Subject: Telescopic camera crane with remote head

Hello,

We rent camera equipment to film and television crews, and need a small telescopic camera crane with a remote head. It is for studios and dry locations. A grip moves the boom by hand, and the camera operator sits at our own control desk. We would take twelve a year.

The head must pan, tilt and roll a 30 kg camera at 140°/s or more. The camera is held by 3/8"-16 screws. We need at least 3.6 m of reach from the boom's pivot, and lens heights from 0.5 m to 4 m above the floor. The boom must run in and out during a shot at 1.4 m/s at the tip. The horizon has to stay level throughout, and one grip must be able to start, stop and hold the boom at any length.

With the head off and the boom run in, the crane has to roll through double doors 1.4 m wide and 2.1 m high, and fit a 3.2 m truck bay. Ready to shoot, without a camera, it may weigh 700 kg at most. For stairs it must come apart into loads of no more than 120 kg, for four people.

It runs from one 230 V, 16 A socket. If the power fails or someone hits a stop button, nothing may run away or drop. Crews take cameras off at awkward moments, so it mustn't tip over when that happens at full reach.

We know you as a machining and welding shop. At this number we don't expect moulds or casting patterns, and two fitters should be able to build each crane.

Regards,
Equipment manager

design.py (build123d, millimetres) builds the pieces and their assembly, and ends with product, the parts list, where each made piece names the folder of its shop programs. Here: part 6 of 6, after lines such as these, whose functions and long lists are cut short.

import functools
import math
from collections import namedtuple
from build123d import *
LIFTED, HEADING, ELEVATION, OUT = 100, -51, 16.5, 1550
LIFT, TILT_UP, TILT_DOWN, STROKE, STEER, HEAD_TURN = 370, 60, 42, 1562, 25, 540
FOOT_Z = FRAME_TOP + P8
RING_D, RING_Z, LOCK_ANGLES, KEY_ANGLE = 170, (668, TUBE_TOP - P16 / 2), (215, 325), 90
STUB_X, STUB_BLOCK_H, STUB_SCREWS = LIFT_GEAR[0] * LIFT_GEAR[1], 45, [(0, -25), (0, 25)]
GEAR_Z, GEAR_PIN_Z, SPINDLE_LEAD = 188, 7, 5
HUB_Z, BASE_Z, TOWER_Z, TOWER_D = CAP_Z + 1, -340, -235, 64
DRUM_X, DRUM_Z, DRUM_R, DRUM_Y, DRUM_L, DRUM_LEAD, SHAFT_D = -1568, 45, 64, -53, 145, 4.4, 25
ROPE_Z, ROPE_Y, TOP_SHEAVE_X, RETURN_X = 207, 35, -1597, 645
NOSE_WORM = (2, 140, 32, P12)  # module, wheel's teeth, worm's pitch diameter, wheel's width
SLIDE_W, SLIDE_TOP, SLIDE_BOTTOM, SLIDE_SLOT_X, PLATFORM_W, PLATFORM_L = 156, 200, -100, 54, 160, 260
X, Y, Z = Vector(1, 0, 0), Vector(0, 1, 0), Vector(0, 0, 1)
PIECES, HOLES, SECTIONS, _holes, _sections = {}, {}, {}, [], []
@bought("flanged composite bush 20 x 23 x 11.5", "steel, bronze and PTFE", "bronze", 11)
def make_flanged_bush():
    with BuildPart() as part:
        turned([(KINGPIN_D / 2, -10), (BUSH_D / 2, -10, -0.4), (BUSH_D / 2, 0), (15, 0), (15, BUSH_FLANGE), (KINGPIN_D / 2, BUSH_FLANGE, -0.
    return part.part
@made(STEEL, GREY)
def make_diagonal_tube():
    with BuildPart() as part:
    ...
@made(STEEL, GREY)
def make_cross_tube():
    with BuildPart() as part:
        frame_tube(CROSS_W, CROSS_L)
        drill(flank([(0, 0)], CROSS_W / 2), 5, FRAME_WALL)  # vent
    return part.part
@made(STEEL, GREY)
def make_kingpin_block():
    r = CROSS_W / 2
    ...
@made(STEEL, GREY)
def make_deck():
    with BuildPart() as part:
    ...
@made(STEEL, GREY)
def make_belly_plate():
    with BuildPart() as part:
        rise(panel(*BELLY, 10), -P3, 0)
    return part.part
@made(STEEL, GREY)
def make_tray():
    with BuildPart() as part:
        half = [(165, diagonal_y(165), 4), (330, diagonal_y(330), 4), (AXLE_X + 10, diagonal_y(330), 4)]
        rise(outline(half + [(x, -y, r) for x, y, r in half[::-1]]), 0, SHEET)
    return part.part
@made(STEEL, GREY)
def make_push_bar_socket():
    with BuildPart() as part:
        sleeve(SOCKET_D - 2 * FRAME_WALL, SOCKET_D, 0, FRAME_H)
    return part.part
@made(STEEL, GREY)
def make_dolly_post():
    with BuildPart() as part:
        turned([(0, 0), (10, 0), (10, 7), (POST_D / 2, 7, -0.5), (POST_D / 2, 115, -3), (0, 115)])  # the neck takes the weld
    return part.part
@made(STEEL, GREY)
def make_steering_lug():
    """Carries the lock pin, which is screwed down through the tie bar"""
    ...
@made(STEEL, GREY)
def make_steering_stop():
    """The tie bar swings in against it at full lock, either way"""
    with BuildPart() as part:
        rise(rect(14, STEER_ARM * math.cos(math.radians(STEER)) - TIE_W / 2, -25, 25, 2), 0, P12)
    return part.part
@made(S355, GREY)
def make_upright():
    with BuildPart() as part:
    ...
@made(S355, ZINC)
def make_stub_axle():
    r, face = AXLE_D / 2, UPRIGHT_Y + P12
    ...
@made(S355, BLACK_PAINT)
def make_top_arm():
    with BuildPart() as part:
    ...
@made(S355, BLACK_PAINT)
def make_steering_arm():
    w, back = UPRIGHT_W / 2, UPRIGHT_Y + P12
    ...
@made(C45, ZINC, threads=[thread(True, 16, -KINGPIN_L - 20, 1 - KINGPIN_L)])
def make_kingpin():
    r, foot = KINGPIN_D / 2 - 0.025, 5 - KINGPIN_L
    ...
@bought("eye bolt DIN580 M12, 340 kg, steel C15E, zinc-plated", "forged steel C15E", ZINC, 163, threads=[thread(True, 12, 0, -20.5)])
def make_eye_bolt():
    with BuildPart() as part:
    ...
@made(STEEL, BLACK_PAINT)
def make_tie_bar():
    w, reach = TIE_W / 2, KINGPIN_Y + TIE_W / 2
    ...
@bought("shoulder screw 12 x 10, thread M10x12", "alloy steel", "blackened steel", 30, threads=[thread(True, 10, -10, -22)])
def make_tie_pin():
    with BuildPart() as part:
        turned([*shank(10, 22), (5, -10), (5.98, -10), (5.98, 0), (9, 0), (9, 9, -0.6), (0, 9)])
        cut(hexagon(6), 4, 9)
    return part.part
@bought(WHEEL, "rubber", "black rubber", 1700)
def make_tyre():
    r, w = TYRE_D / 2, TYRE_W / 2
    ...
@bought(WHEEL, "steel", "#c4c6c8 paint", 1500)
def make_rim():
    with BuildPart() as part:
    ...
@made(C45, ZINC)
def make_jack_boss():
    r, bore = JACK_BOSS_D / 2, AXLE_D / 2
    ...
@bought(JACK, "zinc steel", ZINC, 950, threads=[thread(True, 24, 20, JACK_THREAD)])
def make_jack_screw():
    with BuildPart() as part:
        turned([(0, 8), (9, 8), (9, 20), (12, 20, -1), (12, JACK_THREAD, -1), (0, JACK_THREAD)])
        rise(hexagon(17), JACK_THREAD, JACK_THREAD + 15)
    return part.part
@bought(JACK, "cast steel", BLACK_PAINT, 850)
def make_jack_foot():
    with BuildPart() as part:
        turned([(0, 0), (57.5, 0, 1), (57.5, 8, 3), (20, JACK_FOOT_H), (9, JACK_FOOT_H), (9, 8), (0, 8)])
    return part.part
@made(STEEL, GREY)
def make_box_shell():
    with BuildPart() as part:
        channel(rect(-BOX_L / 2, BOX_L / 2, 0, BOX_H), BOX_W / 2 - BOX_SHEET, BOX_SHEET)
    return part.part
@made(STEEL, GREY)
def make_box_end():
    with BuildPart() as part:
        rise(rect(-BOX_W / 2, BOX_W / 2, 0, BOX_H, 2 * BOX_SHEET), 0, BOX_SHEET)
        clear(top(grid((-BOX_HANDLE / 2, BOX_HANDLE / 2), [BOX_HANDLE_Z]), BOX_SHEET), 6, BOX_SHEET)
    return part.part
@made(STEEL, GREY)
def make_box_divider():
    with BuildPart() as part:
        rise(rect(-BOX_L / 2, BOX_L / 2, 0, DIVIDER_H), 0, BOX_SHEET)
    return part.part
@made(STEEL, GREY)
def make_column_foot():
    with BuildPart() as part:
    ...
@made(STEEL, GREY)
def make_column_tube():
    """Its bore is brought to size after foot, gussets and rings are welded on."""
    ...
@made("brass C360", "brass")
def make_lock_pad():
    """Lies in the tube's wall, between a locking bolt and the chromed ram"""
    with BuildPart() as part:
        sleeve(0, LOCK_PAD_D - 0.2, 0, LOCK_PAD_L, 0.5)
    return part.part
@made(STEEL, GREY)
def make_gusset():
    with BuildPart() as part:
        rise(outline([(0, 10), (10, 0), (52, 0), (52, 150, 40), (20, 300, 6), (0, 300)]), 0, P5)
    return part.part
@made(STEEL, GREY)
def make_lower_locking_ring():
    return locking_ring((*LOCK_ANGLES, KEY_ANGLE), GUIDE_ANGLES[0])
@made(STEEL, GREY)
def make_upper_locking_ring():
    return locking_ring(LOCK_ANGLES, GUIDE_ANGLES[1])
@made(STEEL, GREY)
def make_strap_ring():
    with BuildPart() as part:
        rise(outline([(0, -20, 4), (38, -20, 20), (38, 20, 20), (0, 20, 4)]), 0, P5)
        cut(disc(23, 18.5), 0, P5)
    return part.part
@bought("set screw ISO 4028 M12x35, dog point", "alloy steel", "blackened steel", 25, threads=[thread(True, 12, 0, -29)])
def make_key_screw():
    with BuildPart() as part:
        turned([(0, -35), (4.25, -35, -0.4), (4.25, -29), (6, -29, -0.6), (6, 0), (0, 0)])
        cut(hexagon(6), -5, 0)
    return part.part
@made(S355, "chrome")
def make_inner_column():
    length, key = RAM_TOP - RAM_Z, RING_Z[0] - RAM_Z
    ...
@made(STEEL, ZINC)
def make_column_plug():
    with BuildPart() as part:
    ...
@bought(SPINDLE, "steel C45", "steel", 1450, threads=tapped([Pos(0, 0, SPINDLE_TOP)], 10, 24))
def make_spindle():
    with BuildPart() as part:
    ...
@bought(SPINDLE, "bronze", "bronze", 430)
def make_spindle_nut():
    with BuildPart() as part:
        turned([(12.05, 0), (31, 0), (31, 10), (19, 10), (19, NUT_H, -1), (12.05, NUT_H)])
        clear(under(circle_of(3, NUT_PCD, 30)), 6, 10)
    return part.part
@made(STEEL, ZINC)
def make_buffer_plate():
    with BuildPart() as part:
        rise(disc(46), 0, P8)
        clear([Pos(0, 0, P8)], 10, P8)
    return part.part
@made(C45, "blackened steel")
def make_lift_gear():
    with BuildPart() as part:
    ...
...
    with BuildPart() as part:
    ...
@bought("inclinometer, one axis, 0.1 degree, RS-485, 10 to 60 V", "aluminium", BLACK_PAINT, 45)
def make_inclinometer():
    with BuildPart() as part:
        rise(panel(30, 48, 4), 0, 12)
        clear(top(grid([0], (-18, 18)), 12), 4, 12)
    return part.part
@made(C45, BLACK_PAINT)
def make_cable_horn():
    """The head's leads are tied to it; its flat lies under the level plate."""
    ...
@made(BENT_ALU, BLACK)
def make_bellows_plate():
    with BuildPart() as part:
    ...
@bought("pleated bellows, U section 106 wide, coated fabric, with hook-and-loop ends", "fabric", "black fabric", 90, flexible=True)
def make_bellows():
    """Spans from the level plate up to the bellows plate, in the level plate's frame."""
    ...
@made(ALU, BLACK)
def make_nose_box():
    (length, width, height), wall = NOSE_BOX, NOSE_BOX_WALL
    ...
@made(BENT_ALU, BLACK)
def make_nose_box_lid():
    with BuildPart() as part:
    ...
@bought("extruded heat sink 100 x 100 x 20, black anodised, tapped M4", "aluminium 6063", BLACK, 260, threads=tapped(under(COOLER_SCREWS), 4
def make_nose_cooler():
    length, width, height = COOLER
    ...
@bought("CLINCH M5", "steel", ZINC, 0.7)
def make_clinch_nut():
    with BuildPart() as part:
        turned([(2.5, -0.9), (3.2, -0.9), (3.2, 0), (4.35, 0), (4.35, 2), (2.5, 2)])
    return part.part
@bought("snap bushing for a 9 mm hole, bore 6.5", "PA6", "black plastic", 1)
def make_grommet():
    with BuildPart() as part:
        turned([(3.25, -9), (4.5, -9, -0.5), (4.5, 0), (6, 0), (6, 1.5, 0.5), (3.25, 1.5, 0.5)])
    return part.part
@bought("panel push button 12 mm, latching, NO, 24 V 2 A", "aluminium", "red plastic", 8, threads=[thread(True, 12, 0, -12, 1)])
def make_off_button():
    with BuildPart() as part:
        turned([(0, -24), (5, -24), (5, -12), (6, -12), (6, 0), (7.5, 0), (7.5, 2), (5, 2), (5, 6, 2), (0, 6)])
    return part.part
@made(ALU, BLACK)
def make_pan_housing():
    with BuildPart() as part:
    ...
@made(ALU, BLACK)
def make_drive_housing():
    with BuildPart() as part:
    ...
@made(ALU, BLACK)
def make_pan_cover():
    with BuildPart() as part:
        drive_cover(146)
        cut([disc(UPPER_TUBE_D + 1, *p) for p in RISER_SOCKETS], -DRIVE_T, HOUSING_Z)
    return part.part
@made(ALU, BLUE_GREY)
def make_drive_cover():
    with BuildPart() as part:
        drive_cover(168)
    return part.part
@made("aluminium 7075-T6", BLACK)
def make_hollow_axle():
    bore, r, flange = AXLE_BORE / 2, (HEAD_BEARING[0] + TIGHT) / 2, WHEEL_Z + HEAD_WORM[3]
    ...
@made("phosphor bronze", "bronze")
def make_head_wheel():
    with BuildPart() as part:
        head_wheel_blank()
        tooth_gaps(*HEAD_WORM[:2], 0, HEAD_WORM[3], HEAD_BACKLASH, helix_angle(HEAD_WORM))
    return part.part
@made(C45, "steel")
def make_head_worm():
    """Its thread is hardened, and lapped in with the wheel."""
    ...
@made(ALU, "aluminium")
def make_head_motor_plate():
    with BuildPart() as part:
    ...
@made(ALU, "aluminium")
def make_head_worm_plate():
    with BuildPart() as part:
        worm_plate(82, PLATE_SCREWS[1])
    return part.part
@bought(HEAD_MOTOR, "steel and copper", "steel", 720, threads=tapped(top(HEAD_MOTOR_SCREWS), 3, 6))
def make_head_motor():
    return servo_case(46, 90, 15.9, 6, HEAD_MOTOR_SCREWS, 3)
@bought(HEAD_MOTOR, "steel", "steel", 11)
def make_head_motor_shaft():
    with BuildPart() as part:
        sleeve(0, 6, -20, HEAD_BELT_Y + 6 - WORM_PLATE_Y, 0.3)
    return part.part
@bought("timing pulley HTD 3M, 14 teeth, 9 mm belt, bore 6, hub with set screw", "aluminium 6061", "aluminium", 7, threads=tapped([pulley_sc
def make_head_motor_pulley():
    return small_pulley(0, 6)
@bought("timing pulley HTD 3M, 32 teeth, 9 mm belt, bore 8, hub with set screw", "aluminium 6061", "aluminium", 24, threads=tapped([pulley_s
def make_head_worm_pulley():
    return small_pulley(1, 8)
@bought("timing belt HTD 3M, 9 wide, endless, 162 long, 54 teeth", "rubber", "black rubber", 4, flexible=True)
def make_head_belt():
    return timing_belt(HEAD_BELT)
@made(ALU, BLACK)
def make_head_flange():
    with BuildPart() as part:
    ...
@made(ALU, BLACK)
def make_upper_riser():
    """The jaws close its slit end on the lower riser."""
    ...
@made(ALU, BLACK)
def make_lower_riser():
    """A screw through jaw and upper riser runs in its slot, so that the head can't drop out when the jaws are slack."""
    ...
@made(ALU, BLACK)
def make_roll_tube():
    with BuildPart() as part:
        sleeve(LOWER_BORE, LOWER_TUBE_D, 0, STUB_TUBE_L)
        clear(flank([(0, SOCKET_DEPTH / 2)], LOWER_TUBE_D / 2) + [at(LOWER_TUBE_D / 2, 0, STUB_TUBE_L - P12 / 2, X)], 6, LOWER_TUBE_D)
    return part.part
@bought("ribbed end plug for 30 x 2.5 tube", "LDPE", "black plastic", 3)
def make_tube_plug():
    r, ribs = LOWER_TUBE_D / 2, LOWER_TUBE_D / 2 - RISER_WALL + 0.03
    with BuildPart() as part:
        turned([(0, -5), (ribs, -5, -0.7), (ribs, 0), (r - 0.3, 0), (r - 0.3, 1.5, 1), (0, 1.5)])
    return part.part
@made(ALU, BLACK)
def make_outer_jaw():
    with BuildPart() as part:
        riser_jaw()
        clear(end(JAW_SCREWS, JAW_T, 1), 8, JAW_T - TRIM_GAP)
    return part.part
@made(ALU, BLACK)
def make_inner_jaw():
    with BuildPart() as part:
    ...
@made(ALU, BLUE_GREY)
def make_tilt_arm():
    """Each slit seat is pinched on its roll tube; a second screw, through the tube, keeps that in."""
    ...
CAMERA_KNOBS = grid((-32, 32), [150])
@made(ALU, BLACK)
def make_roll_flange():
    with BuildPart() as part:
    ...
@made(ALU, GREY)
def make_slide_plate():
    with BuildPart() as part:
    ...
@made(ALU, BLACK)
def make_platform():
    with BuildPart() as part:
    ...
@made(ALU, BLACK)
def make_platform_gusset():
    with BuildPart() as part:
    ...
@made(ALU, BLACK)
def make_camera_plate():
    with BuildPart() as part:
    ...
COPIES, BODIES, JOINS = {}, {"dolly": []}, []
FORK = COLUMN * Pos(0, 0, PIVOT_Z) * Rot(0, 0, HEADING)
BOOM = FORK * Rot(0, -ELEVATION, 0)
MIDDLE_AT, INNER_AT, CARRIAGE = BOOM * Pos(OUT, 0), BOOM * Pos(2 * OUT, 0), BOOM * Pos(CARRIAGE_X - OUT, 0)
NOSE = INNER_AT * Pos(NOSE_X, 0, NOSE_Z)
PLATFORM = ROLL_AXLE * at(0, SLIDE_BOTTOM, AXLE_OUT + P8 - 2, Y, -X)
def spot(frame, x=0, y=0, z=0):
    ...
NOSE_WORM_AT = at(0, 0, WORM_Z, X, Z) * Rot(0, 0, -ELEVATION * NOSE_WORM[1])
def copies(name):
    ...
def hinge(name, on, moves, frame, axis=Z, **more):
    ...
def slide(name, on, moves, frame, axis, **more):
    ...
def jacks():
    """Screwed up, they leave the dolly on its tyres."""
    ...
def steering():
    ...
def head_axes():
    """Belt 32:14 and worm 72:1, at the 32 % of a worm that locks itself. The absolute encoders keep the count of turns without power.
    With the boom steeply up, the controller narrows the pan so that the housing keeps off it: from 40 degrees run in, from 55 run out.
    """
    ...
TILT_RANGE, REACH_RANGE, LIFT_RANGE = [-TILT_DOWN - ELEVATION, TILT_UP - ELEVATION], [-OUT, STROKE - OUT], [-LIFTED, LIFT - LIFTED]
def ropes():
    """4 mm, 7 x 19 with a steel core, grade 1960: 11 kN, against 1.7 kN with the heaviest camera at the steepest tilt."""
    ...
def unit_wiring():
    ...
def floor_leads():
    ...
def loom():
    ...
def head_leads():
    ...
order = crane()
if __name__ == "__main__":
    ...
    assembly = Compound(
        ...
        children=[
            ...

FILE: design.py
            *copies("Terminal block"),  # Terminal block
            *copies("Bulkhead"),  # Bulkhead
            *copies("Junction hatch"),  # Junction hatch
            *copies("Button screw M3x8"),  # Button screw M3x8
            *copies("Button screw M6x16"),  # Button screw M6x16
            *copies("Plug"),  # Plug
            *copies("Black boot"),  # Black boot
            *copies("Bow handle 200"),  # Bow handle 200
            *copies("Pivot stub"),  # Pivot stub
            *copies("Sensor cup"),  # Sensor cup
            *copies("Tachometer shaft"),  # Tachometer shaft
            *copies("Tachometer stator"),  # Tachometer stator
            *copies("Tachometer rotor"),  # Tachometer rotor
            *copies("Cap screw M5x70"),  # Cap screw M5x70
            *copies("Sensor lid"),  # Sensor lid
            *copies("Countersunk screw M3x8"),  # Countersunk screw M3x8
            *copies("Friction disc"),  # Friction disc
            *copies("Brake washer"),  # Brake washer
            *copies("Brake screw"),  # Brake screw
            *copies("Brake rod"),  # Brake rod
            *copies("Ball knob"),  # Ball knob
            *copies("Nose wheel"),  # Nose wheel
            *copies("Nose lug"),  # Nose lug
            *copies("Nose shaft"),  # Nose shaft
            *copies("Level plate"),  # Level plate
            *copies("Countersunk screw M6x20"),  # Countersunk screw M6x20
            *copies("Cable horn"),  # Cable horn
            *copies("Countersunk screw M8x20"),  # Countersunk screw M8x20
            *copies("Inclinometer"),  # Inclinometer
            *copies("Cap screw M4x20"),  # Cap screw M4x20
            *copies("Level post"),  # Level post
            *copies("Mitchell plate"),  # Mitchell plate
            *copies("Countersunk screw M8x30"),  # Countersunk screw M8x30
            *copies("Nose motor plate"),  # Nose motor plate
            *copies("Nose motor"),  # Nose motor
            *copies("Nose motor shaft"),  # Nose motor shaft
            *copies("Countersunk screw M4x12"),  # Countersunk screw M4x12
            *copies("Nose worm"),  # Nose worm
            *copies("Set screw M5x6"),  # Set screw M5x6
            *copies("Left nose cheek"),  # Left nose cheek
            *copies("Bearing 6003 outer ring"),  # Bearing 6003 outer ring
            *copies("Bearing 6003 inner ring"),  # Bearing 6003 inner ring
            *copies("Countersunk screw M5x20"),  # Countersunk screw M5x20
            *copies("Right nose cheek"),  # Right nose cheek
            *copies("Nose front"),  # Nose front
            *copies("Bearing 6001 outer ring"),  # Bearing 6001 outer ring
            *copies("Bearing 6001 inner ring"),  # Bearing 6001 inner ring
            *copies("Washer 5.3x15x1.2"),  # Washer 5.3x15x1.2
            *copies("Cap screw M5x12"),  # Cap screw M5x12
            *copies("Worm cap"),  # Worm cap
            *copies("Spacer ring 5.3x10x22"),  # Spacer ring 5.3x10x22
            *copies("Bellows plate"),  # Bellows plate
            *copies("Cap screw M5x50"),  # Cap screw M5x50
            *copies("Bellows"),  # Bellows
            *copies("Nose box"),  # Nose box
            *copies("Off button"),  # Off button
            *copies("Nose cooler"),  # Nose cooler
            *copies("Nose box lid"),  # Nose box lid
            *copies("Drive housing"),  # Drive housing
            *copies("Bearing 61816 outer ring"),  # Bearing 61816 outer ring
            *copies("Bearing 61816 inner ring"),  # Bearing 61816 inner ring
            *copies("Hollow axle"),  # Hollow axle
            *copies("Head wheel"),  # Head wheel
            *copies("Head motor plate"),  # Head motor plate
            *copies("Bearing F608 outer ring"),  # Bearing F608 outer ring
            *copies("Bearing F608 inner ring"),  # Bearing F608 inner ring
            *copies("Head motor"),  # Head motor
            *copies("Head motor shaft"),  # Head motor shaft
            *copies("Countersunk screw M3x12"),  # Countersunk screw M3x12
            *copies("Head worm"),  # Head worm
            *copies("Head worm plate"),  # Head worm plate
            *copies("Head motor pulley"),  # Head motor pulley
            *copies("Set screw M3x4"),  # Set screw M3x4
            *copies("Head worm pulley"),  # Head worm pulley
            *copies("Head belt"),  # Head belt
            *copies("Washer 4.3x9x0.8"),  # Washer 4.3x9x0.8
            *copies("Button screw M4x20"),  # Button screw M4x20
            *copies("Drive cover"),  # Drive cover
            *copies("Countersunk screw M3x10"),  # Countersunk screw M3x10
            *copies("Green boot"),  # Green boot
            *copies("Roll tube"),  # Roll tube
            *copies("Tube plug"),  # Tube plug
            *copies("Button screw M5x6"),  # Button screw M5x6
            *copies("Countersunk screw M6x55"),  # Countersunk screw M6x55
            *copies("Roll flange"),  # Roll flange
            *copies("Slide plate"),  # Slide plate
            *copies("Platform"),  # Platform
            *copies("Platform gusset"),  # Platform gusset
            *copies("Countersunk screw M4x20"),  # Countersunk screw M4x20
            *copies("Camera plate"),  # Camera plate
            *copies("Washer 8.4x16x1.6"),  # Washer 8.4x16x1.6
            *copies("Star knob M8x20"),  # Star knob M8x20
            *copies("Red boot"),  # Red boot
            *copies("Lower riser"),  # Lower riser
            *copies("Tilt arm"),  # Tilt arm
            *copies("Countersunk screw M5x30"),  # Countersunk screw M5x30
            *copies("Pan housing"),  # Pan housing
            *copies("Pan cover"),  # Pan cover
            *copies("Blue boot"),  # Blue boot
            *copies("Upper riser"),  # Upper riser
            *copies("Button screw M5x30"),  # Button screw M5x30
            *copies("Cap screw M6x50"),  # Cap screw M6x50
            *copies("Inner jaw"),  # Inner jaw
            *copies("Outer jaw"),  # Outer jaw
            *copies("Cap screw M8x50"),  # Cap screw M8x50
            *copies("Head flange"),  # Head flange
            *copies("Stud M10x65"),  # Stud M10x65
            *copies("Nut M10"),  # Nut M10
            *copies("Weight bridge"),  # Weight bridge
            *copies("Weight lug"),  # Weight lug
            *copies("Half weight"),  # Half weight
            *copies("Hexagon bolt M16x80"),  # Hexagon bolt M16x80
            *copies("Quarter weight"),  # Quarter weight
            *copies("Handrail stub"),  # Handrail stub
            *copies("Handrail"),  # Handrail
            *copies("Star knob M8x50"),  # Star knob M8x50
            *copies("Lock nut M8"),  # Lock nut M8
            *copies("Cage bar"),  # Cage bar
            *copies("Saddle connector"),  # Saddle connector
            *copies("Cage hoop"),  # Cage hoop
            *copies("Trim weight base"),  # Trim weight base
            *copies("Trim weight cap"),  # Trim weight cap
            *copies("Weight post"),  # Weight post
            *copies("Washer 10.5x44x3"),  # Washer 10.5x44x3
            *copies("Star knob M10x20"),  # Star knob M10x20
            *copies("Mains plug"),  # Mains plug
            *copies("Desk plug"),  # Desk plug
        ]
    )
    steering_joints, loops, steering_stops = steering()
    jack_joints, jack_stops = jacks()
    head_joints, head_couples, head_drives = head_axes()
    product = {
        "name": "Telescopic camera crane with remote head",
        "yearly": 12,

        "pieces": {name: PIECES[name] for name in COPIES},
        "bodies": BODIES,
        "joins": JOINS,
        "joints": [
            *steering_joints,
            *jack_joints,
            # The screw holds the column by itself; four bolts, slackened first, take up its play and are drawn tight
            slide("lift", "dolly", "ram", Pos(0, 0, RING_Z[0]), Z, range=LIFT_RANGE, holds_by=["Spindle nut-1", "Spindle-1"]),
            hinge("lift spindle", "dolly", "spindle", Pos(0, 0, FOOT_Z)),
            hinge("lift crank", "dolly", "crank", Pos(STUB_X, 0, FOOT_Z)),
            # Pan and tilt are swung by hand, each against two friction brakes whose levers are drawn tight
            # Nothing stops the pan, but the floor leads allow one turn
            hinge("pan", "ram", "fork", FORK * Pos(0, 0, BASE_Z), holds_by=["Pan lining-1", "Column cap-1"]),
            hinge("tilt", "fork", "boom", BOOM, -Y, range=TILT_RANGE, holds_by=["Friction disc-1", "Brake sector-1"], after={"telescope": -OUT, "lift": LIFT - LIFTED, "pan": -90 - HEADING, "level": -35}),
            slide("telescope", "boom", "middle", BOOM, X, range=REACH_RANGE),
            slide("inner section", "middle", "inner", MIDDLE_AT, X, range=REACH_RANGE),
            slide("carriage", "boom", "carriage", CARRIAGE * Pos(0, 0, RAIL_TOP), -X, range=REACH_RANGE),
            hinge("drum", "boom", "drum", BOOM * DRUM_AT),
            *[slide(name, "boom", name, BOOM * Pos(TOP_SHEAVE_X, y, TOP_SHEAVE_Z), -Y, range=[r * DRUM_LEAD / (2 * math.pi * DRUM_R) for r in REACH_RANGE]) for name, y in TOP_SHEAVES.items()],
            hinge("telescope motor", "boom", "telescope motor", BOOM * BELT_AT),
            # Its controller makes the nose follow the tilt degree for degree, so that the head always hangs plumb
            hinge("level", "inner", "level", NOSE, Y, range=TILT_RANGE),
            hinge("level worm", "inner", "level worm", NOSE * NOSE_WORM_AT),
            *head_joints[6:],
            *head_joints[3:6],
            *head_joints[:3],
        ],
        "loops": loops,
        "stops": [
            *steering_stops,
            *jack_stops,
            {"joint": "lift", "at": LIFT_RANGE[0], "between": ["Spindle nut-1", "Spindle-1"]},
            {"joint": "lift", "at": LIFT_RANGE[1], "between": ["Spindle nut-1", "Buffer plate-1"]},
            {"joint": "tilt", "at": TILT_RANGE[0], "between": ["Brake screw-2", "Brake sector-1"]},
            {"joint": "tilt", "at": TILT_RANGE[1], "between": ["Brake screw-1", "Brake sector-1"]},
            {"joint": "telescope", "at": REACH_RANGE[0], "between": ["Stop pin-2", "Stop buffer-4"]},
            {"joint": "telescope", "at": REACH_RANGE[1], "between": ["Middle tail plate-1", "Stop buffer-3"]},
        ],
        "couples": [
            {"follows": "lift spindle", "drive": "lift", "ratio": -360 / SPINDLE_LEAD, "between": ["Spindle-1", "Spindle nut-1"], "unit": True},
            {"follows": "lift crank", "drive": "lift spindle", "ratio": -1, "between": ["Lift gear-2", "Lift gear-1"]},
            # Each of these three is a pair of ropes, one for either way. The drum is the driver, and winds on what it pulls
            {"follows": "inner section", "drive": "telescope", "ratio": 1, "cable": True},
            {"follows": "drum", "drive": "telescope", "ratio": math.degrees(1 / DRUM_R), "cable": True},
            {"follows": "carriage", "drive": "drum", "ratio": math.radians(DRUM_R), "cable": True},
            *[{"follows": name, "drive": "drum", "ratio": DRUM_LEAD / 360, "cable": True} for name in TOP_SHEAVES],
            {"follows": "telescope motor", "drive": "drum", "between": ["Motor pulley-1", "Drum pulley-1"], "belt": "Motor belt-1"},
            {"follows": "level worm", "drive": "level", "ratio": -NOSE_WORM[1], "between": ["Nose worm-1", "Nose wheel-1"]},
            *head_couples,
        ],
        "slings": [["Bellows-1", "inner", "level"]],
        "drives": [
            # At the middle section; the tip goes twice as fast. Without power the motor's brake gives 1400 N: it stops the
            # loaded boom from full speed in 100 mm, and holds the 510 N that are left over when the camera comes off at 60 degrees.
            {"joint": "telescope", "by": ["Telescope motor-1", "Telescope motor shaft-1"], "rated": 945, "peak": 1900, "speed": 700, "brake": True},
            # A plumb head with its camera asks 85 N m at most; the worm locks itself, and holds it without power.
            {"joint": "level", "by": ["Nose motor-1", "Nose motor shaft-1"], "rated": 119, "peak": 300, "speed": 25},
            *head_drives,
        ],
        "tools": [{"on": "Camera plate-1", "at": spot(PLATFORM, 0, CAMERA_KNOBS[0][1], -SLIDE_BOTTOM), "payload_kg": 30}],
        # Mains, 230 V 16 A: plug with residual current breaker, right front gland, two-pole breaker, both supplies.
        # Earth: the mains lead's core on a stud of its own in the unit's floor, and from there to both supplies, boom, fork and dolly.
        # 48 V 42 A from the main supply, through the contactor: the servo drive (telescope motor, 18 A, 36 A peak), and through
        #   a 7.5 A fuse each, three amplifier boards in the unit (head pan, tilt and roll, 4 A, 10 A peak) and one in the
        #   nose box (level motor, 3.2 A, 8 A peak).
        #   The controller limits their draw to 22 A, 5 A each and 4 A, so that together they stay within the 42 A.
        # 24 V 4.5 A from the control supply: watchdog board, contactor coil, telescope brake, two fans, display.
        # Two stop buttons, on the unit and between the rear grips out of the weights' path, lie in series after the watchdog's
        #   relay. They feed the contactor's coil and the brake side by side: either cuts the 48 V of every drive and drops the brake.
        # The telescope motor's encoder and both end sensors go to the servo drive.
        # Each head motor and its encoder reach their amplifier by one lead of the loom, from the unit's sockets to the drive's.
        # The nose box takes 48 V and the bus from spare pins of the top socket, and hands both on to the inclinometer; its
        #   amplifier reads the level motor's encoder, and its button holds that amplifier in reset.
        # The desk's lead and the tilt tachometer's centre cable end on the watchdog board, which hands on the set values.
        # The red lead takes camera power and video from the junction box through all three hollow axles.
        "cables": ropes() + unit_wiring() + floor_leads() + loom() + head_leads(),
        "order": order,
        "show": [
            {"move": {"telescope": -1100, "tilt": -14, "level": -14, "head pan": 60}, "seconds": 2},
            {"move": {"pan": 45, "tilt": -22, "level": -22, "head tilt": 30, "lift": 100}, "seconds": 1.5},
            {"move": {"telescope": 0, "tilt": 20, "level": 20, "pan": -20, "head pan": -90, "head tilt": -40, "head roll": 90}, "seconds": 2.5},
            {"move": {"tilt": 0, "level": 0, "pan": 0, "lift": 0, "head pan": 0, "head tilt": 0, "head roll": 0}, "seconds": 1.5},
        ],
        "spec": {"grams": 635000, "volts": 230, "watts": 2300},
    }
